Server and network racks often get one single-phase feed and have to share it among several machines. Installers need a basic rackmount power distribution unit: a plain one-unit box that feeds six C13 and two C19 outlets from one C20 inlet, all at the rear, with a blank front. Nothing is metered or switched. A sustained overload must cut the supply, and a person must be able to restore it by hand without opening the unit. The frame is bonded to the rack. Cords need a point to be tied to. The room is dry and indoor, and the unit runs day and night for years without service.

The maker is an electrical equipment firm. It has machining, moulding, board assembly, laser cutting, extrusion finishing, presswork, welding, painting and plating in house or nearby, and the usual catalogue suppliers.

| Item | Target or limit |
|---|---|
| Volume | 20,000 a year |
| Rack | 19 inch, 1U: 482.6 mm wide, 44.4 mm high at most, hole columns 465.1 mm apart, holes 15.875 mm apart, M5 or M6, 450 mm between posts |
| Depth without plugs | 80 mm at most |
| Mass | 1.5 kg at most |
| Supply | 200 to 240 V, 16 A continuous |
| Pin temperature | 70 °C at most in 35 °C air |
| Couplers | IEC 60320 |
| Hand load on any plug | 150 N push, 60 N pull |
| Plug withdrawal | 10 to 50 N |
| Live to earthed metal | 3 mm of air, or a solid insulating wall |
| Earth path | 0.1 ohm at most |
| Protection | IP20 |
| Cord tray | four M3 screws at the rear, 414 mm apart across, 20 mm in height |

## Design

**What the brief loads and limits**

The rack fixes the height and the ear holes. Three things are left to settle: fitting nine couplers in one row, carrying 16 A to eight outlets, and taking a hand's push on a thin, wide box. The worst push is 150 N near the middle of the rear face. For the ears it is 150 N at the inlet, close to one end. A 60 N pull tries to drag an outlet out of the sheet, or a contact out of its outlet.

**Fitting the row into 432 mm**

The body is 432 mm wide. Seen from behind, the row runs: six C13, two C19, breaker, bonding screw, inlet. The C13s stand with their long side upright and share a frame in pairs, 23.6 mm apart. The row then measures 381 mm over the flanges, on a rear face 428.7 mm wide.

Laying the C13s flat adds 16 mm a pair, or 48 mm in all. At the same gaps that uses up the whole face and leaves no place for the tray screws. Single frames lose too. With the same flange overhang each is 29.9 mm wide, so the outlets cannot stand 23.6 mm apart.

**A rear wall that takes a push**

A flat 1 mm rear plate fails. Pushed in the middle it sees 150 × 429 / 4 = 16,100 N·mm on a section of 41 × 1² / 6 = 6.8 mm³, or over 2,300 MPa. So the rear wall becomes a tray with lips 25 mm deep at top and bottom. Through a C13 window the two lips and the 3.8 mm strips beside them give about 243 mm³, so the stress is 66 MPa.

Flaps folded from the ends of the lips take the screws. The cover is one piece: front, top, bottom and ends. Its four M4 end screws lie across the direction of push and pull, so a plug loads them in shear and cannot draw them out.

Both pieces are 1 mm galvanised steel, DX51D. At 20,000 a year they are stamped and folded, with threads tapped in drawn collars, then powder coated. The shape therefore keeps one thickness, open corners, and 0.3 mm of play above and below the tray.

**Sharing 16 A among eight outlets**

Eight outlets have 24 contacts. Wiring them in a chain puts two 4 mm² wires in each terminal, and a 4 to 6 mm² crimp does not take 8 mm². Separate leads mean 24 runs in a shallow box. A circuit board runs hotter: in 70 µm foil a track 10 mm wide has 0.7 mm² of copper, a seventh of a rail's 4.8 mm², and loses seven times the heat.

Three stamped copper rails do the job, with the contacts resistance welded on in a jig and the whole then tin plated. Line and neutral are 6 × 0.8 mm, so 16 A runs at 3.3 A/mm². Only five leads remain, of 4 mm² each.

The C19 pin pattern makes line cross earth. A step of 3.8 mm between the rails would leave 3.0 mm of air after the earth rail's 0.8 mm thickness, and nothing for plating or tolerance. The limits set are 0.15 mm of bow in each clamped rail, 0.15 mm between the moulded seats, 0.05 mm of burr on each rail, and 0.1 mm for strip thickness and tin: 0.3 + 0.15 + 0.1 + 0.1 = 0.65 mm. Line and neutral therefore lie 4.5 mm behind the earth rail, which leaves 3.7 mm of air, or 3.05 mm at worst. The step also puts the earth contacts 4.5 mm nearer the plug, so earth makes first.

**Holding a plug without loading a weld**

Each contact is a U of 1 mm brass. A 2 mm pin spreads its leaves, which press with about 12 N each in a C13 and 14 N in a C19. Three pins make six leaves, so a C13 outlet's plug withdraws at 72 N times the friction: 12 to 32 N for friction of 0.17 to 0.45. For a C19 outlet it is 14 to 38 N.

The outlet frames are moulded in flame-retardant PA6, with flange, wells and bosses in one piece. Contacts enter from behind. On a pull, the contact's foot bears on the wall of its chamber. On a push, the contact bears on its rail and on a pad of the bus cover behind it. Four snap arms hold each frame in its window. A 60 N pull puts 15 N on each arm of a C19 frame, and about 30 N on each of the two beside the plug in a C13 frame.

The bus cover is one polycarbonate moulding, 309 mm long, on ten screws. It ties the five frames together, clamps the rails and screens them from the tray's lips with a skirt. It is unfilled, because glass fibre would make so long a piece warp.

**Overload, and the depth it sets**

The inlet and the breaker are bought as approved units, both rated 250 V, which covers the 200 to 240 V supply. The breaker is a 16 A thermal type in the line lead. Its button springs out on a trip and is pushed back by hand. A fuse would need a spare part.

The breaker sets the depth: 1 mm of sheet, 22 mm of body, 20 mm of sleeved terminal and about 12 mm for the lead to turn. That makes 55 mm, and the body is 56.5 mm deep.

**Earth and the rack**

The inlet's earth lead goes to an M4 stud on an unpainted patch of the tray, and a second lead joins the stud to the earth rail. Each lug has its own nut. The cover's screws are serrated and clamp bare seats onto the tray. An outer M4 screw takes the bonding strap to the rack. The strap itself isn't in the model yet, and its size and lugs must be settled before release.

The ears are 1.2 mm S235, pressed to one shape that fits both ends.

**Order of assembly**

1. Clinch the nut and stud into the coated and printed tray, and fit the inlet earth lead's lug.
2. Snap in the frames and fit the breaker.
3. Push in the earth rail, with its contacts welded on and its lead soldered in, and fit the lead's lug on the stud.
4. Snap in the inlet. Any sooner, it stands in the spanner's way.
5. Gauge the line rail's hook, push in the line and neutral rails, then screw on the bus cover.
6. Push on the five terminals.
7. Close the cover, then fit the ears and the bonding screw.
8. Test earth bond, insulation and polarity.

**Check against the brief**

Two things below have no shape in the model that follows: the warning printed above the breaker's button, which is due at release, and the hook's gauge, which is due before the first batch.

| Target | Verdict |
|---|---|
| Volume | Met by process: pressed, folded and moulded pieces throughout |
| Rack | Met: 482.6 mm wide, 43.8 mm high over the paint, holes 465.1 and 15.875 mm apart, 439.6 mm over the end screws |
| Depth 80 mm | Met: 65 mm, or 68 mm with the button tripped |
| Mass 1.5 kg | Met: about 1.15 kg, of which the cover is 570 g |
| 16 A, pins at 70 °C | To be tested. About 4 W is lost inside, and 0.09 m² of case at 10 W/m²K sheds that with a rise of 4 to 5 K. The breaker's hold at 16 A in warm air needs the same test, and first its maker's derating at about 40 °C must be worked out: if that falls below 16 A, a breaker calibrated for such air must take its place |
| Couplers | Met on pin spacing: 14 × 4 mm and 13 × 8 mm. The standard's gauges and type tests are still to be done |
| 150 N push, 60 N pull | Tray met at 66 MPa, under half the 140 MPa or so at which even soft sheet steel yields; ears and snap arms to be tested |
| Withdrawal 10 to 50 N | To be tested; 12 to 38 N expected |
| Years without service | Not shown. The pressure that the brass leaves lose in years of warmth is to be worked out, and grip and heating tested on aged contacts. If they lose too much, the leaves need an alloy that relaxes less |
| 3 mm live to earth | Met by the sum, and still to be tested: 3.7 mm nominal where line crosses earth, less 0.65 mm for plating and tolerance, leaves 3.05 mm. The gap is to be measured on the first rails, clamped in place |
| Earth 0.1 ohm | To be tested on every unit. The rail itself is about 1.3 milliohm (290 mm of 4 mm² copper) |
| IP20 | Met: live contacts end 6.3 mm under the outlet faces, behind slots too narrow for a finger, and the inlet's blades are live only with the feed connector over them |
| Cord tray | Met: four M3 threads, 414 and 20 mm apart |

Cords are tied through 4 × 1.3 mm slots at every outlet and at the inlet.

One weak spot calls for a warning. The breaker opens line only, so on a supply with two live poles it stops the current without isolating the outlets. The warning is printed on the tray's coating above the button, where 11 mm of flat sheet is free over the nut: "Breaker opens line only. To isolate the outlets, pull out the feed connector." Whether that is enough stays open: the buyer has yet to say if any feed has two live poles, and for those the breaker must open both.

Some trade-offs stay. Short circuits are left to the breaker upstream, whose rating and breaking capacity the buyer has still to confirm. The ears depend on tight rack screws. The soldered hook in the line rail must point along the rail toward the breaker and end within 5 mm of its eye's middle, to miss the bus cover's skirt and stay 3 mm clear of earth. Every such joint must pass a gauge before its rail goes in. The gauge is a block set on the rail's edges and last contact, with a round-ended pocket, 10 mm along the rail and 6 mm across, centred over the eye. It must sit flat. The bus cover's screws go in dry, because oil or thread lock cracks polycarbonate.

design.py (build123d, millimetres) builds the pieces and their assembly, and ends with product, the parts list, where each made piece names the folder of its shop programs. Its other words: bodies: what moves as one, the first standing still; joins: how the copies of a body hold; joints: a tree, each at 0 in the pose drawn; cables: drawn only; order: each copy with the way it comes from, and how far; show: about six seconds of the product at work; stands: false if it is held, hung or bolted down; mounted: what a wall, door or bench holds; yearly: how many are made in a year; spec: the ratings, loads, sizes and flows of such a product; tools: tool points with their payload.

FILE: design.py
"""1U basic rack power distribution unit: a C20 inlet, a thermal breaker, six C13 and two C19 outlets."""
from math import atan2, pi, radians, sqrt, tan
from types import SimpleNamespace

from build123d import *


# Cover
WIDTH, HEIGHT, DEPTH = 432, 44.45 - 0.8, 56.5  # the height is that of a 1U panel
T, COVER_BEND = 1, 1
CORNER_GAP, CORNER_RELIEF = 0.2, 0.5
SCREW_PITCH, SCREW_INSET, M4_CLEAR = 22, 5.5, 4.5  # the screws in the ends: apart in height, from the rear, their holes
SEAT, SEAT_DEPTH, SEAT_CORNER = 7.4, 0.5, 1  # seats under their heads, which bear zinc on zinc on the chassis and earth the cover
COLLAR = {3: 1.1, 4: 1.2}  # M3 and M4 threads are tapped in drawn collars of this height

# Ears: rack 19, 1U
RACK_WIDTH, RACK_HOLES, RACK_PITCH = 482.6, 465.1, 15.875
EAR_T, EAR_BEND, EAR_HEIGHT, EAR_LEG, EAR_CORNER = 1.2, 1, 42.5, 45, 2
EAR_WIDTH, EAR_HOLE_AT = (RACK_WIDTH - WIDTH) / 2, (RACK_HOLES - WIDTH) / 2
EAR_HOLE, EAR_SLOT = 7.5, 10.5
EAR_COLUMNS = (9, 34)  # of the leg's holes, from the front
EAR_SCREWS = [(SCREW_PITCH / 2, EAR_COLUMNS[0]), (-SCREW_PITCH / 2, EAR_COLUMNS[1])]  # height, depth

# Chassis. What it carries is placed as seen from behind: x to the right, y up, z outward.
CHASSIS_PLAY, END_PLAY = 0.3, 0.15  # above and below, and at each seat, for powder and the bends' scatter
CHASSIS_WIDTH, CHASSIS_HEIGHT = WIDTH - 2 * (T + SEAT_DEPTH + END_PLAY), HEIGHT - 2 * (T + CHASSIS_PLAY)
CHASSIS_BEND, LIP, FLAP, FLAP_WIDTH = 0.8, 25, 16, 15  # the lips carry a hand's push on a plug to the flaps at their ends
TRAY_HOLES = [(x, y) for x in (-207, 207) for y in (6, -14)]  # for a cord tray
TRAY_THREAD, CLINCH_HOLE = 3, 5.4
BREAKER_X, EARTH_X, INLET_X = 135, 155.5, 180.5  # a warning is printed on the coating above the breaker
STUD_DEPTH = 17  # the earth stud stands on an unpainted patch of the lower lip
CUT_PLAY, CUT_CORNER, NECK_PLAY = 0.2, 1, 0.2  # before coating

# Outlets and inlet. A section is width, height, bevel and corner radius; a pin is x, y and the way its contact's foot points.
WALL, DRAFT, INSIDE_CORNER = 1.5, 0.5, 0.5
FLANGE_T, FLANGE_CORNER, FLANGE_EDGE, LEAD_IN = 2, 2.5, 0.8, 0.4
BAR, BAR_OUT, BAR_RETURN = 2, 0.7, 4  # a raised bar on the flange's edge, which runs round its corners
BAR_HIGH, BAR_SLOT = 2.8, 1.3  # the slots through it take a cable tie or the hook of a cord lock
NOTCH, NOTCH_PITCH = (4, 0.8), 7  # a notch leads to each slot
TONGUE, TONGUE_LENGTH, SLIT, BARB, RAMP, SNAP_GAP = 6, 13, 1, 0.7, 8, T + 0.3  # the snaps, for coated sheet
PIN_T, PIN_PLAY, FUNNEL = 2, 0.9, 9
GUIDE, GUIDE_LENGTH = 1.1, 9  # two ribs in each chamber lie between the leaves and centre them under the slot
RIB, POST, PILOT = 1.2, 5.8, 2.3  # bearer ribs press on the rails, posts take the bus cover's screws
C13 = SimpleNamespace(  # IEC 60320 C13, 10 A, in pairs
    at=(-156.5, -89, -21.5), sockets=(-11.8, 11.8), flange=(53.5, 36.5), barred=(1,), notched=(1, -1),
    boss=(15.8, 23, 5, 2), groove=(22, 30, 7, 3), depth=18,
    pin=4, pins={"N": (-2, 7, 0), "E": (2, 0, 180), "L": (-2, -7, 0)},
    leaf=7, heel=4.8, chamber=(8.2, 6.1), cores=[(-5.1, 0, 2.6, 5.2), *[(5, y, 2.4, 2.2) for y in (-5.5, 5.5)]],
    tongues=(-2,), posts=[(0, -6.5), (0, 6.5)], bears="NL", bearer=13)
C19 = SimpleNamespace(  # IEC 60320 C19, 16 A
    at=(37, 91.5), sockets=(0,), flange=(43.5, 34), barred=(1,), notched=(1,),
    boss=(28, 20, 0, 2.5), groove=(35, 27, 0, 4), depth=20,
    pin=6, pins={"N": (6.5, 4, 0), "E": (0, -4, 0), "L": (-6.5, 4, 180)},
    leaf=9, heel=6.1, chamber=(11, 7.1), cores=[(x, -4.6, 5.2, 7) for x in (-9.6, 9.6)],
    tongues=(-7, 7), posts=[(-15.8, -3), (15.8, -3)], bears="NEL", bearer=32)
C20 = SimpleNamespace(  # IEC 60320 C20, 16 A
    at=(INLET_X,), sockets=(0,), flange=(31, 39.5), barred=(1, -1), notched=(1, -1), groove=(21, 29, 0, 3), depth=20,
    pin=6, pins={"N": (-4, -6.5), "E": (4, 0), "L": (-4, 6.5)}, tongues=(0,))
BLADE, EARTH_BLADE = 14.5, 17.5  # earth makes first

# Contacts: a U of two leaves, with a foot that is welded to its rail and clamped under the chamber's wall.
# A pin spreads each leaf by 0.4, and it presses with about 12 N in a C13 and 14 N in a C19
LEAF_T, LEAF_BEND, LEAF_PINCH, LEAF_CORNER, FOOT = 1, 0.8, 1.1, 1, 5
FLARE_RUN, FLARE_ANGLE, HEADROOM = 1.8, 23, 0.5

# Bus rails: 16 A on 4.8 mm2. Line and neutral lie one step behind earth, so line crosses it 3.7 mm clear,
# of which plating and tolerance may take 0.65, and their contacts end 6.3 mm under the outlets' faces
RAIL_T, RAIL_CORNER, CLEARANCE = 0.8, 0.6, 3.7
EARTH_LEVEL = FLANGE_T - C19.depth - WALL - LEAF_T
LIVE_LEVEL = EARTH_LEVEL - RAIL_T - CLEARANCE
JOG_X, EYE, EYE_X = 10, 3, 114  # the earth rail steps aside before the C19s; the leads are hooked into the eyes and soldered
# The earth rail turns to its eye on a slant, and the line's eye lies past its end:
# a hook and its solder may reach 5 mm from that eye's middle, any way, and stay 3 mm clear of earth
SLANT, EARTH_LEG, LINE_EYE_X = 6, 6, 121
RAILS = {"N": SimpleNamespace(z=LIVE_LEVEL, width=6, y=13, start_y=13, eye_x=EYE_X, eye_y=13),
         "E": SimpleNamespace(z=EARTH_LEVEL, width=5, y=-9, start_y=0, eye_x=EYE_X, eye_y=-2),
         "L": SimpleNamespace(z=LIVE_LEVEL, width=6, y=-13, start_y=-13, eye_x=LINE_EYE_X, eye_y=-13)}

# Bus cover: ties the outlets together, clamps rails and contacts against their backs, and screens them from the case
BUS_ENDS, BUS_WIDTH, BUS_T, BUS_LEVEL, BUS_CORNER, SKIRT = (-182, LINE_EYE_X + 6), 36, 2, -29.2, 2.5, 8.5
BUS_RIB = 1.5  # the cover is unfilled polycarbonate, which stays straight over this length; its ribs have round roots
BUS_HOLE, BUS_SLOT, PAD_LEAD, FORK = 3.3, 4.3, 1, 4.2  # oblong screw holes; a pad starts before its contact's middle; a fork steadies each lead

# Bought parts
NECK, NECK_FLAT, NECK_LENGTH = 12, 5.3, 8
BUTTON, BUTTON_BORE, BUTTON_PROUD, BUTTON_TRAVEL = 7.5, 7.7, 1.5, 3
SCREW_LENGTH, EARTH_SCREW_LENGTH, STUD_LENGTH = 6, 8, 12  # the earth screw has length to spare for a lug
BUS_SCREW, BUS_SCREW_LENGTH = 2.9, 9.5
NUT_T, PANEL_NUT_T, TOOTHED_T, WASHER_T = 3.2, 2, 0.5, 0.8
BREAKER_BODY, BREAKER_TABS = (14, 27, 22), {"in": 8, "out": -8}
TAB, TAB_T, TAB_LENGTH, PUSH_ON_BARREL, PUSH_ON_LENGTH = 6.3, 0.8, 8, 14, 20  # 6.3 push-on tabs
RING_T, RING_BARREL, RING_LENGTH, RING_AXIS, RING_SPLAY = 1, 13.7, 21.8, 2.8, 25
LEAD, CRIMP_BORE = 4, 3.4  # H07V2-K 4 mm2 over its insulation, and the yellow barrel that takes its 2.6 mm of strands

FRONT = Location(Plane.XZ) * Pos(0, HEIGHT / 2)
REAR = Location(Plane((0, DEPTH, HEIGHT / 2), x_dir=(-1, 0, 0), z_dir=(0, 1, 0)))
UP, DOWN = (Align.CENTER, Align.CENTER, Align.MIN), (Align.CENTER, Align.CENTER, Align.MAX)


def channel(plane, span, depth, length, bend):
    """A face of sheet under z = 0 with two folded sides."""
    with BuildPart() as folded:
        with BuildSketch(plane):
            with Locations((0, -depth)):
                RectangleRounded(span, 2 * depth, bend + T)
                RectangleRounded(span - 2 * T, 2 * (depth - T), bend, mode=Mode.SUBTRACT)
                Rectangle(span, depth, align=(Align.CENTER, Align.MAX), mode=Mode.SUBTRACT)
        extrude(amount=length / 2 - bend - T, both=True)
    return folded.part


def inside_end(width, side, y, depth):
    """A place on the inner face of a folded end, its z pointing into the box."""
    return Pos(side * (width / 2 - T), y, -depth) * Rot(0, -90 * side, 0)


COVER_SEATS = [inside_end(WIDTH, side, y * SCREW_PITCH / 2, DEPTH - SCREW_INSET) for side in (-1, 1) for y in (-1, 1)]
FLAP_THREADS = [inside_end(CHASSIS_WIDTH, side, y * SCREW_PITCH / 2, SCREW_INSET) for side in (-1, 1) for y in (-1, 1)]
EAR_THREADS = [inside_end(WIDTH, side, y, depth) for side in (-1, 1) for y, depth in EAR_SCREWS]
TRAY_THREADS = [Pos(x, y, -T) * Rot(180, 0, 0) for x, y in TRAY_HOLES]
EARTH_NUT = Pos(EARTH_X, 0, -T) * Rot(180, 0, 0)


def make_cover():
    neck, trim = COVER_BEND + T + CORNER_RELIEF, 2 * (T + CORNER_GAP)
    with BuildPart() as cover:
        add(channel(Plane.YZ, HEIGHT, DEPTH, WIDTH, COVER_BEND))
        add(channel(Plane.XZ, WIDTH, DEPTH, HEIGHT, COVER_BEND))
        with BuildSketch(Plane.XY.offset(-neck)):  # past the bends the sides widen and close the corners
            with GridLocations(0, HEIGHT - T, 1, 2):
                Rectangle(WIDTH - trim, T)
            with GridLocations(WIDTH - T, 0, 2, 1):
                Rectangle(T, HEIGHT - trim)
        extrude(amount=neck - DEPTH)
        for place in COVER_SEATS:
            for level, mode in ((0, Mode.ADD), (-T, Mode.SUBTRACT)):
                with BuildSketch(Plane(place).offset(level)):
                    RectangleRounded(SEAT + 2 * SEAT_DEPTH, SEAT + 2 * SEAT_DEPTH, SEAT_CORNER + SEAT_DEPTH)
                extrude(amount=SEAT_DEPTH, taper=45, mode=mode)
        with Locations(COVER_SEATS):
            Cylinder(M4_CLEAR / 2, 2 * T, mode=Mode.SUBTRACT)
        with Locations(EAR_THREADS):
            Cylinder((4 + T) / 2, COLLAR[4], align=UP)
            Cylinder(4 / 2, 4 * T, mode=Mode.SUBTRACT)
    return cover.part


def cut_out(kind):
    """Width and height of the window that a connector snaps into."""
    rim = 2 * (WALL + CUT_PLAY)
    return kind.groove[0] + 2 * kind.sockets[-1] + rim, kind.groove[1] + rim


def neck_section(play=0):
    """The breaker's neck, whose flat keeps it from turning."""
    with BuildSketch() as section:
        Circle(NECK / 2 + play)
        split(bisect_by=Plane.YZ.offset(NECK_FLAT + play), keep=Keep.BOTTOM)
    return section.sketch


def make_chassis():
    fold = CHASSIS_BEND + T
    flaps = channel(Plane.XZ, CHASSIS_WIDTH, FLAP, FLAP_WIDTH + 2 * fold, CHASSIS_BEND)
    with BuildPart() as chassis:
        add(channel(Plane.YZ, CHASSIS_HEIGHT, LIP, CHASSIS_WIDTH, CHASSIS_BEND))
        Box(CHASSIS_WIDTH, CHASSIS_HEIGHT - 2 * fold, T, align=DOWN)
        with Locations([Location((0, side * CHASSIS_HEIGHT / 2, -fold - FLAP_WIDTH / 2), (-90 * side, 0, 0)) for side in (-1, 1)]):
            add(flaps)
        with BuildSketch(Plane.XZ.offset(CHASSIS_HEIGHT / 2)), Locations((EARTH_X, -STUD_DEPTH)):
            Circle(4 / 2)
        extrude(amount=-T, mode=Mode.SUBTRACT)
        with BuildSketch():
            for kind in (C13, C19, C20):
                with Locations([(x, 0) for x in kind.at]):
                    RectangleRounded(*cut_out(kind), CUT_CORNER)
            with Locations((BREAKER_X, 0)):
                add(neck_section(NECK_PLAY))
            with Locations((EARTH_X, 0)):
                Circle(CLINCH_HOLE / 2)
        extrude(amount=-T, mode=Mode.SUBTRACT)
        for places, size in ((FLAP_THREADS, 4), (TRAY_THREADS, TRAY_THREAD)):
            with Locations(places):
                Cylinder((size + T) / 2, COLLAR[size], align=UP)
                Cylinder(size / 2, 4 * T, mode=Mode.SUBTRACT)
    return chassis.part


def make_ear():
    with BuildPart() as ear:
        with BuildSketch(Plane.XZ):
            Polygon((0, 0), (0, -EAR_LEG), (EAR_T, -EAR_LEG), (EAR_T, -EAR_T), (EAR_WIDTH, -EAR_T), (EAR_WIDTH, 0), align=None)
            fillet(vertices().sort_by_distance((EAR_T, -EAR_T))[0], EAR_BEND)
            fillet(vertices().sort_by_distance((0, 0))[0], EAR_BEND + EAR_T)
        extrude(amount=EAR_HEIGHT / 2, both=True)
        fillet(ear.edges().filter_by(Axis.Z).group_by(Axis.X)[-1] + ear.edges().filter_by(Axis.X).group_by(Axis.Z)[0], EAR_CORNER)
        with BuildSketch():
            with Locations((EAR_HOLE_AT, 0)):
                Circle(EAR_HOLE / 2)
                with GridLocations(0, 2 * RACK_PITCH, 1, 2):
                    SlotOverall(EAR_SLOT, EAR_HOLE)
        extrude(amount=-EAR_T, mode=Mode.SUBTRACT)
        with BuildSketch(Plane.YZ):  # four holes, so that one ear serves both ends
            with Locations([(0, -depth) for depth in EAR_COLUMNS]), GridLocations(SCREW_PITCH, 0, 2, 1):
                Circle(M4_CLEAR / 2)
        extrude(amount=EAR_T, mode=Mode.SUBTRACT)
    return ear.part


def outline(width, height, bevel, corner, grow=0):
    """A coupler's section; that of a C13 is bevelled on the earth side."""
    with BuildSketch() as section:
        Rectangle(width, height)
        if bevel:
            chamfer(section.vertices().group_by(Axis.X)[-1], bevel)
        fillet(section.vertices(), corner)
        if grow:
            offset(amount=grow)
    return section.sketch


def notch_places(kind, sides):
    return [(x + step * NOTCH_PITCH / 2, side * (kind.flange[1] / 2 + BAR_OUT * (side in kind.barred)))
            for x in kind.sockets for step in (-1, 1) for side in sides]


def flange(kind):
    width, height = kind.flange
    with BuildPart() as plate:
        with BuildSketch():
            RectangleRounded(width, height, FLANGE_CORNER)
        extrude(amount=FLANGE_T)
        fillet(plate.edges().group_by(Axis.Z)[-1], FLANGE_EDGE)
        with BuildSketch():
            for grow, mode in ((BAR_OUT, Mode.ADD), (BAR_OUT - BAR, Mode.SUBTRACT)):
                RectangleRounded(width + 2 * grow, height + 2 * grow, FLANGE_CORNER + grow, mode=mode)
            with Locations([(0, side * height / 2) for side in kind.barred]):
                Rectangle(2 * width, 2 * BAR_RETURN, mode=Mode.INTERSECT)
        extrude(amount=FLANGE_T + BAR_HIGH, taper=DRAFT)
        with BuildSketch(), Locations(notch_places(kind, kind.notched)):
            Rectangle(NOTCH[0], 2 * NOTCH[1])
        extrude(amount=FLANGE_T + BAR_HIGH, taper=-DRAFT, mode=Mode.SUBTRACT)
        with Locations([(x, y, FLANGE_T) for x, y in notch_places(kind, kind.barred)]):
            Box(NOTCH[0], 2 * BAR, BAR_SLOT, align=UP, mode=Mode.SUBTRACT)
    return plate.part


def wells(kind):
    """The room in a frame, for each boss and a plug's shroud round it."""
    with BuildPart() as room:
        with BuildSketch(Plane.XY.offset(FLANGE_T)), Locations([(x, 0) for x in kind.sockets]):
            add(outline(*kind.groove))
        extrude(amount=-kind.depth, taper=DRAFT)
        fillet(room.edges().group_by(Axis.Z)[0], INSIDE_CORNER)
    return room.part


def tongue_places(kind):
    """The snap tongues, on the outer wall at top and bottom, each with its y pointing outward."""
    y = kind.groove[1] / 2 + WALL
    return [Location((socket + x, side * y), 90 - 90 * side) for socket in kind.sockets for x in kind.tongues for side in (1, -1)]


def barb():
    with BuildPart() as ramp:
        with BuildSketch(Plane.YZ):
            with Locations((0, -SNAP_GAP)):
                Polygon((-0.5, 0), (-0.5, -RAMP), (CUT_PLAY + BARB, -0.6), (CUT_PLAY + BARB, 0), align=None)
        extrude(amount=TONGUE / 2, both=True)
    return ramp.part


def chamber(kind):
    """The room for a contact, open at the back, with its two guide ribs and the slot that funnels a pin in."""
    mouth, roof = LIVE_LEVEL + LEAF_T, FLANGE_T - WALL
    with BuildPart() as room:
        with BuildSketch(Plane.XY.offset(mouth)):
            RectangleRounded(*kind.chamber, INSIDE_CORNER)
        extrude(amount=roof - mouth, taper=DRAFT)
        with BuildSketch(Plane.XY.offset(roof)):
            Rectangle(2 * kind.leaf, GUIDE)
            Rectangle(kind.pin + PIN_PLAY, GUIDE, mode=Mode.SUBTRACT)
        extrude(amount=-GUIDE_LENGTH, taper=DRAFT, mode=Mode.SUBTRACT)
        with BuildSketch(Plane.XY.offset(FLANGE_T)):
            Rectangle(kind.pin + PIN_PLAY, PIN_T + PIN_PLAY)
        extrude(amount=-WALL, taper=FUNNEL)
    return room.part


def core(width, height, depth):
    """A hollow beside the chambers, which keeps a boss's walls even."""
    with BuildPart() as room:
        with BuildSketch():
            RectangleRounded(width, height, INSIDE_CORNER)
        extrude(amount=depth)
        draft(room.faces() - room.faces().filter_by(Plane.XY), Plane.XY, DRAFT)
    return room.part


def flange_face(body):
    return body.faces().filter_by_position(Axis.Z, FLANGE_T - 0.1, FLANGE_T + 0.1).sort_by(SortBy.AREA)[-1]


def pin_places(kind, poles):
    return [Location((socket + x, y), turn) for socket in kind.sockets for x, y, turn in map(kind.pins.get, poles)]


def outlet_frame(kind):
    """Flange, wells and bosses are one moulding, which takes its contacts from behind."""
    floor = FLANGE_T - kind.depth
    post = floor - WALL - BUS_LEVEL
    with BuildPart() as frame:
        add(flange(kind))
        for x in kind.sockets:
            with BuildSketch(Pos(x, 0)):
                add(outline(*kind.groove, WALL))
            extrude(amount=floor - WALL, taper=DRAFT)
        add(wells(kind), mode=Mode.SUBTRACT)
        chamfer(flange_face(frame).inner_wires().edges(), LEAD_IN)
        with BuildSketch(Plane.XY.offset(floor)), Locations([(x, 0) for x in kind.sockets]):
            add(outline(*kind.boss))
        extrude(amount=kind.depth, taper=DRAFT)
        chamfer(frame.edges(Select.LAST).group_by(Axis.Z)[-1], LEAD_IN)
        for poles, level in (("E", EARTH_LEVEL), ("NL", LIVE_LEVEL)):  # the chambers' walls run on to the contacts' feet
            with BuildSketch(Plane.XY.offset(floor)), Locations(pin_places(kind, poles)):
                RectangleRounded(kind.chamber[0] + 2 * WALL, kind.chamber[1] + 2 * RIB, WALL)
            extrude(amount=level + LEAF_T - floor, taper=DRAFT)
        for bus in map(RAILS.get, kind.bears):
            with BuildSketch(Plane.XY.offset(floor - WALL)), Locations([(x, bus.y) for x in kind.sockets]):
                Rectangle(kind.bearer, RIB)
            extrude(amount=bus.z - floor + WALL, taper=DRAFT)
        with BuildSketch(Plane.XY.offset(floor - WALL)), Locations(kind.posts):
            Circle(POST / 2)
        extrude(amount=-post, taper=DRAFT)
        with Locations([(x, y, BUS_LEVEL) for x, y in kind.posts]):
            Cone(PILOT / 2, PILOT / 2 - post * tan(radians(DRAFT)), post, align=UP, mode=Mode.SUBTRACT)
        with Locations(pin_places(kind, "NEL")):
            add(chamber(kind), mode=Mode.SUBTRACT)
        for x, y, *size in kind.cores:
            with Locations([(socket + x, y, floor - WALL) for socket in kind.sockets]):
                add(core(*size, kind.depth), mode=Mode.SUBTRACT)
        with Locations(tongue_places(kind)):
            Box(TONGUE + 2 * SLIT, 2.5 * WALL, SNAP_GAP, align=DOWN, mode=Mode.SUBTRACT)
            with GridLocations(TONGUE + SLIT, 0, 2, 1):
                Box(SLIT, 2.5 * WALL, SNAP_GAP + TONGUE_LENGTH, align=DOWN, mode=Mode.SUBTRACT)
            add(barb())
    return frame.part


def contact_places(kind, pole):
    return [Pos(x, 0, RAILS[pole].z) * place for x in kind.at for place in pin_places(kind, pole)]


def leaf_line(kind):
    """The middle of a leaf as y, z over its rail: heel, pinch, tip."""
    tip, pinch = FLANGE_T - WALL - HEADROOM - EARTH_LEVEL, (LEAF_PINCH + LEAF_T) / 2
    return [(kind.heel / 2, LEAF_T / 2), (pinch, tip - FLARE_RUN), (pinch + FLARE_RUN * tan(radians(FLARE_ANGLE)), tip)]


def leaf_lean(kind):
    heel, pinch, _ = leaf_line(kind)
    return atan2(heel[0] - pinch[0], pinch[1] - heel[1])


def foot_width(kind):
    """The flat between the two bends of the U."""
    return kind.heel - (2 * LEAF_BEND + LEAF_T) * tan(pi / 4 + leaf_lean(kind) / 2)


def contact(kind):
    with BuildPart() as spring:
        with BuildSketch(Plane.YZ):
            with BuildLine():
                FilletPolyline([(-y, z) for y, z in leaf_line(kind)[::-1]] + leaf_line(kind), radius=LEAF_BEND + LEAF_T / 2)
            trace(line_width=LEAF_T)
        extrude(amount=kind.leaf / 2, both=True)
        fillet(spring.edges().filter_by(lambda edge: abs(edge.length - LEAF_T) < 0.01).group_by(Axis.Z)[-1], LEAF_CORNER)
        Box(kind.leaf / 2 + FOOT, foot_width(kind), LEAF_T, align=(Align.MIN, Align.CENTER, Align.MIN))
    return spring.part


def along_contact(place, x):
    return tuple((place * Pos(x, 0)).position)[:2]

def rail(pole):
    """A bar with a lug under each contact of its pole, and an eye for its lead."""
    bus, runs = RAILS[pole], []
    for kind, y in ((C13, bus.start_y), (C19, bus.y)):
        reach = (kind.leaf - bus.width) / 2
        for place in contact_places(kind, pole):
            runs += [(along_contact(place, -reach), along_contact(place, reach + FOOT)), (along_contact(place, 0), (place.position.X, y))]
    bar = [(min(runs[0])[0], bus.start_y), (JOG_X, bus.start_y), (JOG_X, bus.y), (bus.eye_x, bus.y), (bus.eye_x, bus.eye_y)]
    with BuildPart() as strip:
        with BuildSketch() as flat:
            for (x0, y0), (x1, y1) in [*zip(bar, bar[1:]), *runs]:
                with Locations(((x0 + x1) / 2, (y0 + y1) / 2)):
                    Rectangle(abs(x1 - x0) + bus.width, abs(y1 - y0) + bus.width)
            if pole == "E":  # the last leg is wider, to leave a rim round the eye; the slant that leads to it keeps the bar's width
                with Locations((bus.eye_x, bus.y - bus.width / 2)):
                    Rectangle(EARTH_LEG, bus.eye_y - bus.y + (bus.width + EARTH_LEG) / 2, align=(Align.CENTER, Align.MIN))
                for side, size in ((1, SLANT), (-1, SLANT - EARTH_LEG + (sqrt(2) - 1) * bus.width)):
                    chamfer(flat.vertices().sort_by_distance((bus.eye_x + side * EARTH_LEG / 2, bus.y - side * bus.width / 2))[0], size)
            fillet(flat.vertices(), RAIL_CORNER)
            with Locations(bar[-1]):
                Circle(EYE / 2, mode=Mode.SUBTRACT)
        extrude(amount=-RAIL_T)
    return strip.part


def make_c13_frame():
    return outlet_frame(C13)


def make_c19_frame():
    return outlet_frame(C19)


def make_c13_contact():
    return contact(C13)


def make_c19_contact():
    return contact(C19)


def make_line_rail():
    return rail("L")


def make_neutral_rail():
    return rail("N")


def make_earth_rail():
    return rail("E")


POSTS = [(at + x, y) for kind in (C13, C19) for at in kind.at for x, y in kind.posts]

def make_bus_cover():
    start, end = BUS_ENDS
    ribs_end, from_left = C19.at[-1] + C19.bearer / 2, (Align.MIN, Align.CENTER)
    with BuildPart() as cover:
        with BuildSketch(), Locations((start, 0)):
            RectangleRounded(end - start, BUS_WIDTH, BUS_CORNER, align=from_left)
        extrude(amount=-BUS_T)
        with BuildSketch():  # the skirt is open toward the leads
            with Locations((start, 0)):
                RectangleRounded(end - start, BUS_WIDTH, BUS_CORNER, align=from_left)
            with Locations((start + WALL, 0)):
                RectangleRounded(end - start + WALL, BUS_WIDTH - 2 * WALL, BUS_CORNER - WALL, align=from_left, mode=Mode.SUBTRACT)
            split(bisect_by=Plane.YZ.offset(end - BUS_CORNER), keep=Keep.BOTTOM)
        extrude(amount=SKIRT, taper=DRAFT)
        for pole, bus in RAILS.items():
            with BuildSketch():  # a rib under the bar, and a pad under each contact
                first = C19.at[-1] if pole == "E" else start + 2 * BUS_CORNER
                with Locations((first, bus.y)):
                    Rectangle(ribs_end + bus.eye_x - EYE_X - first, BUS_RIB, align=from_left)
                for kind in (C13, C19):
                    with Locations([Pos(0, 0, -bus.z) * place * Pos(-PAD_LEAD, 0) for place in contact_places(kind, pole)]):
                        Rectangle(PAD_LEAD + kind.leaf / 2 + FOOT, BUS_RIB, align=from_left)
            extrude(amount=bus.z - RAIL_T - BUS_LEVEL, taper=DRAFT)
        plate = cover.faces().filter_by_position(Axis.Z, -0.1, 0.1).sort_by(SortBy.AREA)[-1]
        fillet(plate.inner_wires().edges(), INSIDE_CORNER)
        with BuildSketch():
            with Locations(POSTS):
                SlotOverall(BUS_SLOT, BUS_HOLE)
            for bus in RAILS.values():
                with Locations((end, bus.eye_y)):
                    SlotCenterToCenter(2 * (end - bus.eye_x), FORK)
        extrude(amount=-BUS_T, mode=Mode.SUBTRACT)
    return cover.part


def make_inlet():
    floor = FLANGE_T - C20.depth
    with BuildPart() as inlet:
        add(flange(C20))
        with BuildSketch():
            add(outline(*C20.groove, WALL))
        extrude(amount=floor - WALL)
        with BuildSketch(Plane.XY.offset(FLANGE_T)):
            add(outline(*C20.groove))
        extrude(amount=-C20.depth, mode=Mode.SUBTRACT)
        chamfer(flange_face(inlet).inner_wires().edges(), LEAD_IN)
        with Locations([(x, y, floor) for x, y in C20.pins.values()]):
            Box(TAB_T, TAB, WALL, align=DOWN, mode=Mode.SUBTRACT)
        with Locations(tongue_places(C20)):
            add(barb())
    return inlet.part


def make_blade(length=BLADE):
    with BuildPart() as blade:
        Box(TAB_T, TAB, WALL + TAB_LENGTH, align=DOWN)
        Box(PIN_T, C20.pin, length, align=UP)
        chamfer(blade.edges().group_by(Axis.Z)[-1], 0.6)
    return blade.part


def make_earth_blade():
    return make_blade(EARTH_BLADE)


def make_breaker():
    with BuildPart() as breaker:
        Box(*BREAKER_BODY, align=DOWN)
        fillet(breaker.edges().filter_by(Axis.Z), 1.5)
        with Locations([(0, y, -BREAKER_BODY[2]) for y in BREAKER_TABS.values()]):
            Box(TAB, TAB_T, TAB_LENGTH, align=UP, mode=Mode.SUBTRACT)
        with BuildSketch():
            add(neck_section())
            Circle(BUTTON_BORE / 2, mode=Mode.SUBTRACT)
        extrude(amount=NECK_LENGTH)
    return breaker.part


def make_breaker_tab():
    with BuildPart() as tab:
        Box(TAB, TAB_T, 2 * TAB_LENGTH)
    return tab.part


def make_button():
    with BuildPart() as button:
        Cylinder(BUTTON / 2, NECK_LENGTH + BUTTON_PROUD, align=UP)
        fillet(button.edges().sort_by(Axis.Z)[-1], 0.8)
    return button.part


def nut(thread, across_flats, height):
    with BuildPart() as hexagon:
        Cylinder(0.58 * across_flats, height, align=UP)
        chamfer(hexagon.edges().sort_by(Axis.Z)[-1], 0.07 * across_flats)
        with BuildSketch():
            RegularPolygon(across_flats / 2, 6, major_radius=False)
            Circle(thread / 2, mode=Mode.SUBTRACT)
        extrude(amount=height, mode=Mode.INTERSECT)
    return hexagon.part


def make_panel_nut():
    return nut(NECK, 14, PANEL_NUT_T)


def make_nut():
    return nut(4, 7, NUT_T)


def make_clinch_nut():
    with BuildPart() as clinch:
        Cylinder(7.9 / 2, 2, align=UP)
        Cylinder(CLINCH_HOLE / 2, 0.9, align=DOWN)
        Hole(4 / 2)
    return clinch.part


def make_bus_screw():
    with BuildPart() as screw:
        with BuildSketch(Plane.XZ):
            r, tip = BUS_SCREW / 2, -BUS_SCREW_LENGTH
            Polygon((0, 2.4), (0, tip), (0.3, tip), (r, tip + 2.3), (r, 0), (2.75, 0), (2.75, 1.4), (1.8, 2.4), align=None)
        revolve(axis=Axis.Z)
        with Locations((0, 0, 2.4)), PolarLocations(0, 2, angular_range=180):  # cross recess
            Box(3, 0.7, 1.5, align=DOWN, mode=Mode.SUBTRACT)
    return screw.part


def make_screw(length=SCREW_LENGTH):
    with BuildPart() as screw:
        with BuildSketch(Plane.XZ):
            with BuildLine():
                Polyline((0, 2.6), (0, -length), (2, -length), (2, 0), (3.5, 0), (3.5, 1.2))
                RadiusArc((3.5, 1.2), (0, 2.6), -5.2)
            make_face()
        revolve(axis=Axis.Z)
        for plane in (Plane.XZ, Plane.YZ):  # cross recess
            with BuildSketch(plane):
                Polygon((-2.3, 2.6), (-0.6, 0.4), (0.6, 0.4), (2.3, 2.6), align=None)
            extrude(amount=0.45, both=True, mode=Mode.SUBTRACT)
    return screw.part


def make_earth_screw():
    return make_screw(EARTH_SCREW_LENGTH)


def make_stud():
    with BuildPart() as stud:
        Cylinder(2, STUD_LENGTH, align=UP)
    return stud.part


def make_washer():
    with BuildPart() as washer:
        Cylinder(4.5, WASHER_T, align=UP)
        Hole(2.15)
    return washer.part


def make_toothed_washer():
    with BuildPart() as washer:
        with BuildSketch():
            Circle(4)
            Circle(2.15, mode=Mode.SUBTRACT)
            with PolarLocations(4, 8):
                Rectangle(1.8, 1.2, mode=Mode.SUBTRACT)
        extrude(amount=TOOTHED_T)
    return washer.part


def make_ring_terminal():
    with BuildPart() as terminal:
        with BuildSketch():
            Circle(4.75)
            Rectangle(8.1, 4.8, align=(Align.MIN, Align.CENTER))
            Circle(2.15, mode=Mode.SUBTRACT)
        extrude(amount=RING_T)
        with BuildSketch(Plane.YZ.offset(RING_BARREL)), Locations((0, RING_AXIS)):
            Circle(RING_AXIS)
            Circle(RING_AXIS - RING_T, mode=Mode.SUBTRACT)
        extrude(amount=-6.2)
    return terminal.part


def make_ring_sleeve():
    with BuildPart() as sleeve:
        with BuildSketch(Plane.YZ.offset(RING_LENGTH)), Locations((0, RING_AXIS)):
            Circle(3.35)
            Circle(RING_AXIS, mode=Mode.SUBTRACT)
        extrude(amount=-13.5)
    return sleeve.part


def make_push_on():
    with BuildPart() as receptacle:
        Box(7.6, 3, TAB_LENGTH + 1, align=DOWN)
        Box(TAB, TAB_T - 0.05, TAB_LENGTH, align=DOWN, mode=Mode.SUBTRACT)
        with BuildSketch(Plane.XY.offset(-PUSH_ON_BARREL)):
            Circle(2.4)
            Circle(CRIMP_BORE / 2, mode=Mode.SUBTRACT)
        extrude(amount=PUSH_ON_BARREL - TAB_LENGTH - 0.5)
    return receptacle.part


def make_push_on_sleeve():
    with BuildPart() as sleeve:
        Box(9, 6, TAB_LENGTH + 2, align=DOWN)
        Cylinder(3, PUSH_ON_LENGTH, align=DOWN)
        Box(7.6, 3, TAB_LENGTH + 1, align=DOWN, mode=Mode.SUBTRACT)
        Cylinder(2.4, PUSH_ON_LENGTH, align=DOWN, mode=Mode.SUBTRACT)
    return sleeve.part


# Places
EARS = [FRONT * Rot(0, 0, turn) * Pos(WIDTH / 2, 0) for turn in (180, 0)]
COVER_SCREW_PLACES = [FRONT * place * Pos(0, 0, SEAT_DEPTH - T) * Rot(180, 0, 0) for place in COVER_SEATS]
EAR_SCREW_PLACES = [FRONT * place * Pos(0, 0, -T - EAR_T) * Rot(180, 0, 0) for place in EAR_THREADS]
BUS_SCREW_PLACES = [REAR * Pos(x, y, BUS_LEVEL - BUS_T) * Rot(180, 0, 0) for x, y in POSTS]
BREAKER, EARTH_POINT = REAR * Pos(BREAKER_X, 0, -T), REAR * Pos(EARTH_X, 0)
BLADES = {pole: REAR * Pos(INLET_X + x, y, FLANGE_T - C20.depth) for pole, (x, y) in C20.pins.items()}
PUSH_ONS = {**{pole: place * Pos(0, 0, -WALL) * Rot(0, 0, 90) for pole, place in BLADES.items()},
            **{side: BREAKER * Pos(0, y, -BREAKER_BODY[2]) for side, y in BREAKER_TABS.items()}}
STUD = REAR * Location(Plane((EARTH_X, -CHASSIS_HEIGHT / 2, -STUD_DEPTH), x_dir=(0, 0, -1), z_dir=(0, 1, 0)))
TIERS = [STUD * Pos(0, 0, T + n * (TOOTHED_T + RING_T + NUT_T)) for n in (0, 1)]  # each a toothed washer, a ring and a nut
RINGS = [tier * Pos(0, 0, TOOTHED_T) * Rot(0, 0, turn) for tier, turn in zip(TIERS, (-RING_SPLAY, RING_SPLAY))]


if __name__ == "__main__":
    ear, screw, bus_screw, toothed, earth_nut, blade = make_ear(), make_screw(), make_bus_screw(), make_toothed_washer(), make_nut(), make_blade()
    c13_frame, c13_contact, c19_frame, c19_contact = make_c13_frame(), make_c13_contact(), make_c19_frame(), make_c19_contact()
    ring, ring_sleeve, push_on, push_on_sleeve = make_ring_terminal(), make_ring_sleeve(), make_push_on(), make_push_on_sleeve()
    assembly = Compound(children=[
        REAR * make_chassis(),  # Chassis-1
        FRONT * make_cover(),  # Cover-1
        REAR * EARTH_NUT * make_clinch_nut(),  # Clinch nut-1
        *[place * ear for place in EARS],  # Ear
        *[place * screw for place in COVER_SCREW_PLACES + EAR_SCREW_PLACES],  # Screw
        *[REAR * Pos(x, 0) * c13_frame for x in C13.at],  # C13 frame
        *[REAR * place * c13_contact for pole in RAILS for place in contact_places(C13, pole)],  # C13 contact
        *[REAR * Pos(x, 0) * c19_frame for x in C19.at],  # C19 frame
        *[REAR * place * c19_contact for pole in RAILS for place in contact_places(C19, pole)],  # C19 contact
        REAR * Pos(0, 0, LIVE_LEVEL) * make_neutral_rail(),  # Neutral rail-1
        REAR * Pos(0, 0, EARTH_LEVEL) * make_earth_rail(),  # Earth rail-1
        REAR * Pos(0, 0, LIVE_LEVEL) * make_line_rail(),  # Line rail-1
        REAR * Pos(0, 0, BUS_LEVEL) * make_bus_cover(),  # Bus cover-1
        *[place * bus_screw for place in BUS_SCREW_PLACES],  # Bus screw
        REAR * Pos(INLET_X, 0) * make_inlet(),  # Inlet-1
        *[BLADES[pole] * blade for pole in "NL"],  # Inlet blade
        BLADES["E"] * make_earth_blade(),  # Inlet earth blade-1
        BREAKER * make_breaker(),  # Breaker-1
        *[PUSH_ONS[side] * make_breaker_tab() for side in BREAKER_TABS],  # Breaker tab
        BREAKER * make_button(),  # Breaker button-1
        BREAKER * Pos(0, 0, T) * make_panel_nut(),  # Breaker nut-1
        *[place * push_on for place in PUSH_ONS.values()],  # Push-on terminal
        *[place * push_on_sleeve for place in PUSH_ONS.values()],  # Push-on sleeve
        STUD * make_stud(),  # Earth stud-1
        *[place * toothed for place in TIERS + [EARTH_POINT]],  # Toothed washer
        *[place * ring for place in RINGS],  # Ring terminal
        *[place * ring_sleeve for place in RINGS],  # Ring sleeve
        *[tier * Pos(0, 0, TOOTHED_T + RING_T) * earth_nut for tier in TIERS],  # Earth nut
        EARTH_POINT * Pos(0, 0, TOOTHED_T) * make_washer(),  # Washer-1
        EARTH_POINT * Pos(0, 0, TOOTHED_T + WASHER_T) * make_earth_screw(),  # Earth screw-1
    ])


def copies(name, count, first=1):
    return [f"{name}-{n}" for n in range(first, first + count)]


def made(name, material, finish):
    return {name: {"folder": name.lower().replace(" ", "_"), "material": material, "finish": finish}}


def bought(name, material, finish, grams, **more):
    return {"bought": name, "material": material, "finish": finish, "grams": grams, **more}


def thread(male, d, pitch, start, end):
    return [{"male": male, "d": d, "pitch": pitch, "from": [0, 0, start], "to": [0, 0, end]}]


def point(place, at, way):
    """A point of a lead and its direction there, given in the frame of a place."""
    start = (place * Pos(*at)).position
    return ["frame", tuple(start), tuple((place * Pos(*at) * Pos(*way)).position - start)]


def lead(colour, start, via, end):
    """A wire out of one terminal, through points behind the chassis, into another."""
    arrive = [[body, at, [-v for v in way]] for body, at, way in reversed(end)]
    return {"d": LEAD, "finish": f"{colour} plastic", "through": start + [point(REAR, *p) for p in via] + arrive}


def at_push_on(name):
    return [point(PUSH_ONS[name], (0, 0, -z), (0, 0, -1)) for z in (PUSH_ON_BARREL - 2, PUSH_ON_LENGTH)]


def at_ring(n):
    return [point(RINGS[n], (x, 0, RING_AXIS), (1, 0, 0)) for x in (RING_BARREL - 2, RING_LENGTH)]


def at_eye(pole):
    return [point(REAR, (RAILS[pole].eye_x, RAILS[pole].eye_y, z), (0, 0, -1)) for z in (RAILS[pole].z - RAIL_T, BUS_LEVEL - BUS_T - 1.3)]


def lug_steps(n):
    return [{"put": parts, "path": [[0, 0, 15], [0, -20, 0]]}
            for parts in ([f"Toothed washer-{n}"], [f"Ring terminal-{n}", f"Ring sleeve-{n}"], [f"Earth nut-{n}"])]


def bus_steps(pole):
    return [{"group": f"{pole} bus", "steps": [{"put": [f"{pole} rail-1"]}, {"put": POLES[f"{pole} rail-1"], "from": BEHIND, "travel": 10}]},
            {"put": [f"@{pole} bus"], "from": INSIDE, "travel": 35}]


FRAMES = copies("C13 frame", len(C13.at)) + copies("C19 frame", len(C19.at))
POLES = {f"{name} rail-1": copies("C13 contact", 6, 6 * n + 1) + copies("C19 contact", 2, 2 * n + 1) for n, name in enumerate(("Neutral", "Earth", "Line"))}
INLET_PARTS = ["Inlet-1", "Inlet blade-1", "Inlet blade-2", "Inlet earth blade-1"]
TABS = ["Inlet blade-1", "Inlet earth blade-1", "Inlet blade-2", "Breaker tab-1", "Breaker tab-2"]
SHEET, PAINT, NYLON = "galvanised steel DX51D", "#545766 paint", "#34343a plastic"
INLET_NAME = "IEC appliance inlet C20, 16 A 250 V, snap-in, 1.2 mm panel"
BREAKER_NAME = "thermal circuit breaker 16 A 250 V, push to reset, M12 neck"
RING_NAME, PUSH_ON_NAME = "crimp ring terminal M4, yellow, 4-6 mm2", "insulated crimp receptacle 6.3 x 0.8, yellow, 24 A"
SCREW_NAME = f"pan head screw M4x{SCREW_LENGTH}, cross recess, head 7, serrated underneath"  # its teeth lock it and earth what it holds; drawn smooth
EARTH_SCREW_NAME = f"pan head screw JIS B1111 M4x{EARTH_SCREW_LENGTH}, cross recess"
VOLTS, AMPS = 230, 16
BEHIND, INSIDE = [0, 1, 0], [0, -1, 0]

product = {
    "name": "1U basic rack power distribution unit",
    "yearly": 20000,
    "pieces": {
        **made("Chassis", SHEET, PAINT), **made("Cover", SHEET, PAINT), **made("Ear", "mild steel S235", PAINT),
        **made("C13 frame", "PA6 V0", NYLON), **made("C13 contact", "brass C260", "tin"),
        **made("C19 frame", "PA6 V0", NYLON), **made("C19 contact", "brass C260", "tin"),
        **made("Neutral rail", "copper", "tin"), **made("Earth rail", "copper", "tin"), **made("Line rail", "copper", "tin"),
        **made("Bus cover", "PC V0", "black plastic"),
        "Inlet": bought(INLET_NAME, "PA6 V0", NYLON, 7),
        "Inlet blade": bought(INLET_NAME, "brass", "nickel", 1.9),
        "Inlet earth blade": bought(INLET_NAME, "brass", "nickel", 2.2),
        "Breaker": bought(BREAKER_NAME, "bakelite", "black plastic", 16, threads=thread(True, NECK, 1, 0, NECK_LENGTH)),
        "Breaker tab": bought(BREAKER_NAME, "brass", "tin", 0.7),
        "Breaker button": bought(BREAKER_NAME, "PA6 V0", "#f0303c plastic", 0.5),
        "Breaker nut": bought("thin panel nut M12x1, hexagon 14, 2 thick, brass", "brass", "blackened steel", 1.1, threads=thread(False, NECK, 1, 0, PANEL_NUT_T)),
        "Push-on terminal": bought(PUSH_ON_NAME, "brass, tinned", "tin", 1.2),
        "Push-on sleeve": bought(PUSH_ON_NAME, "PA6 V0", "yellow plastic", 0.4),
        "Ring terminal": bought(RING_NAME, "copper, tinned", "tin", 1.5),
        "Ring sleeve": bought(RING_NAME, "pvc", "yellow plastic", 0.2),
        "Screw": bought(SCREW_NAME, "steel", "blackened steel", 1.1, threads=thread(True, 4, 0.7, 0, -SCREW_LENGTH)),
        "Earth screw": bought(EARTH_SCREW_NAME, "steel", "nickel", 1.3, threads=thread(True, 4, 0.7, 0, -EARTH_SCREW_LENGTH)),
        "Clinch nut": {"bought": "CLINCH M4"},
        "Bus screw": {"bought": f"TAPPING {BUS_SCREW}x{BUS_SCREW_LENGTH}"},
        "Toothed washer": bought("toothed lock washer DIN 6797 A M4", "spring steel", "zinc steel", 0.1),
        "Earth stud": {"bought": f"STUD M4x{STUD_LENGTH}"},  # drawn without its flush, ribbed head
        "Earth nut": {"bought": "ISO4032 M4"},
        "Washer": {"bought": "ISO7089 M4"},
    },
    "bodies": {"frame": ["Chassis-1"], "button": ["Breaker button-1"]},
    "joins": [
        *[[name, "Chassis-1", "press"] for name in ("Earth stud-1", "Clinch nut-1")],  # clinched: the sheet flows into a groove
        *[[name, "Chassis-1", "snap"] for name in (*FRAMES, "Inlet-1")],
        *[[foot, name, "weld"] for name, contacts in POLES.items() for foot in contacts],  # resistance welds, in a jig
        *[[terminal, tab, "press"] for terminal, tab in zip(copies("Push-on terminal", 5), TABS)],  # rolled spring edges and a dimple grip the tab
    ],
    "joints": [{"name": "trip", "type": "slide", "on": "frame", "moves": "button", "at": tuple(BREAKER.position), "axis": BEHIND, "range": [0, BUTTON_TRAVEL]}],
    "cables": [  # crimped in the terminals and soldered in the eyes; the earth leads are green and yellow
        lead("brown", at_push_on("L"), [((165, 5, -50), (-1, -0.1, 0)), ((145, 7, -53), (-1, 0.1, 0))], at_push_on("in")),
        lead("brown", at_push_on("out"),  # a loop behind the bus cover keeps its bends wide and lets its terminal be pushed on
             [((129, 0, -53), (-0.6, 0.8, 0)), ((90, 0, -48), (0, -1, 0.3)), ((110, -13, -43), (1, 0, 0))], at_eye("L")),
        lead("blue", at_push_on("N"), [((166, -5, -51), (-1, 0.15, -0.15)), ((127, 6, -47), (-1, 0.45, 0.35))], at_eye("N")),
        lead("green", at_push_on("E"), [((177, -8, -51), (-1, -1.1, -0.1))], at_ring(0)),
        lead("green", at_ring(1), [((137, -14, -46), (-1, -0.1, -0.3)), ((121, -6, -44), (-1, 0.6, 0.6))], at_eye("E")),
    ],

    "order": [
        {"put": ["Chassis-1"]},
        {"put": ["Clinch nut-1"], "from": INSIDE, "travel": 30},
        {"put": ["Earth stud-1"], "from": [0, 0, -1], "travel": 15},
        *lug_steps(1),
        {"put": FRAMES, "from": BEHIND, "travel": 35},
        {"put": ["Breaker-1", "Breaker tab-1", "Breaker tab-2", "Breaker button-1"], "from": INSIDE, "travel": 35},
        {"put": ["Breaker nut-1"], "from": BEHIND, "travel": 12},
        *bus_steps("Earth"),
        *lug_steps(2),  # this lug comes on the earth rail's lead; the inlet follows, so that a spanner has room to swing
        {"put": INLET_PARTS, "from": BEHIND, "travel": 35},
        *bus_steps("Line"),
        *bus_steps("Neutral"),
        {"put": ["Bus cover-1"], "from": INSIDE, "travel": 15},
        {"put": copies("Bus screw", len(POSTS)), "from": INSIDE, "travel": 12},
        *[{"put": [f"Push-on terminal-{n}", f"Push-on sleeve-{n}"], "from": INSIDE, "travel": 12} for n in range(1, 6)],
        {"put": ["Cover-1"], "from": INSIDE, "travel": 60},
        *[{"put": parts, "from": [side, 0, 0], "travel": 10} for n, side in enumerate((-1, 1)) for parts in (
            copies("Screw", 2, 2 * n + 1), [f"Ear-{n + 1}"], copies("Screw", 2, 2 * n + 5))],
        *[{"put": [name], "from": BEHIND, "travel": 10} for name in ("Toothed washer-3", "Washer-1", "Earth screw-1")],
    ],
    "show": [{"move": {"trip": 0}, "seconds": 1}, {"move": {"trip": BUTTON_TRAVEL}, "seconds": 0.5},
             {"move": {"trip": BUTTON_TRAVEL}, "seconds": 3}, {"move": {"trip": 0}, "seconds": 1.5}],
    "stands": False,
    "mounted": ["Ear-1", "Ear-2"],
    "spec": {
        "size": [RACK_WIDTH, None, HEIGHT], "grams": 1150, "volts": VOLTS, "ip": 20,
        "watts": VOLTS * AMPS,  # passed on to the loads: about 4 W stay in the case
        "mates": [["Ear-1", "rack 19 1U"], ["C13 frame-1", "C13"], ["C19 frame-1", "C19"], ["Inlet-1", "C20"]],
        "swap": {"pull": INSIDE, "grip": "Ear-1", "tools": True},  # the four screws that are undone belong to the rack
        "amps": {"Line rail-1": AMPS, "Neutral rail-1": AMPS, "C19 contact-1": AMPS, "C13 contact-1": 10},
        "live": {part: VOLTS for name in ("Line rail-1", "Neutral rail-1") for part in (name, *POLES[name])},  # the terminals are sleeved
        "loads": [{"on": part, "newtons": newtons, "way": way} for part in ("C13 frame-3", "C19 frame-1", "Inlet-1")
                  for newtons, way in ((150, INSIDE), (60, BEHIND))]  # a hand's full push, and the tightest plug's pull
                 + [{"on": part, "newtons": 60 / 3, "way": BEHIND} for part in ("C13 contact-18", "C19 contact-5")],  # each pin's share of that pull
    },
}
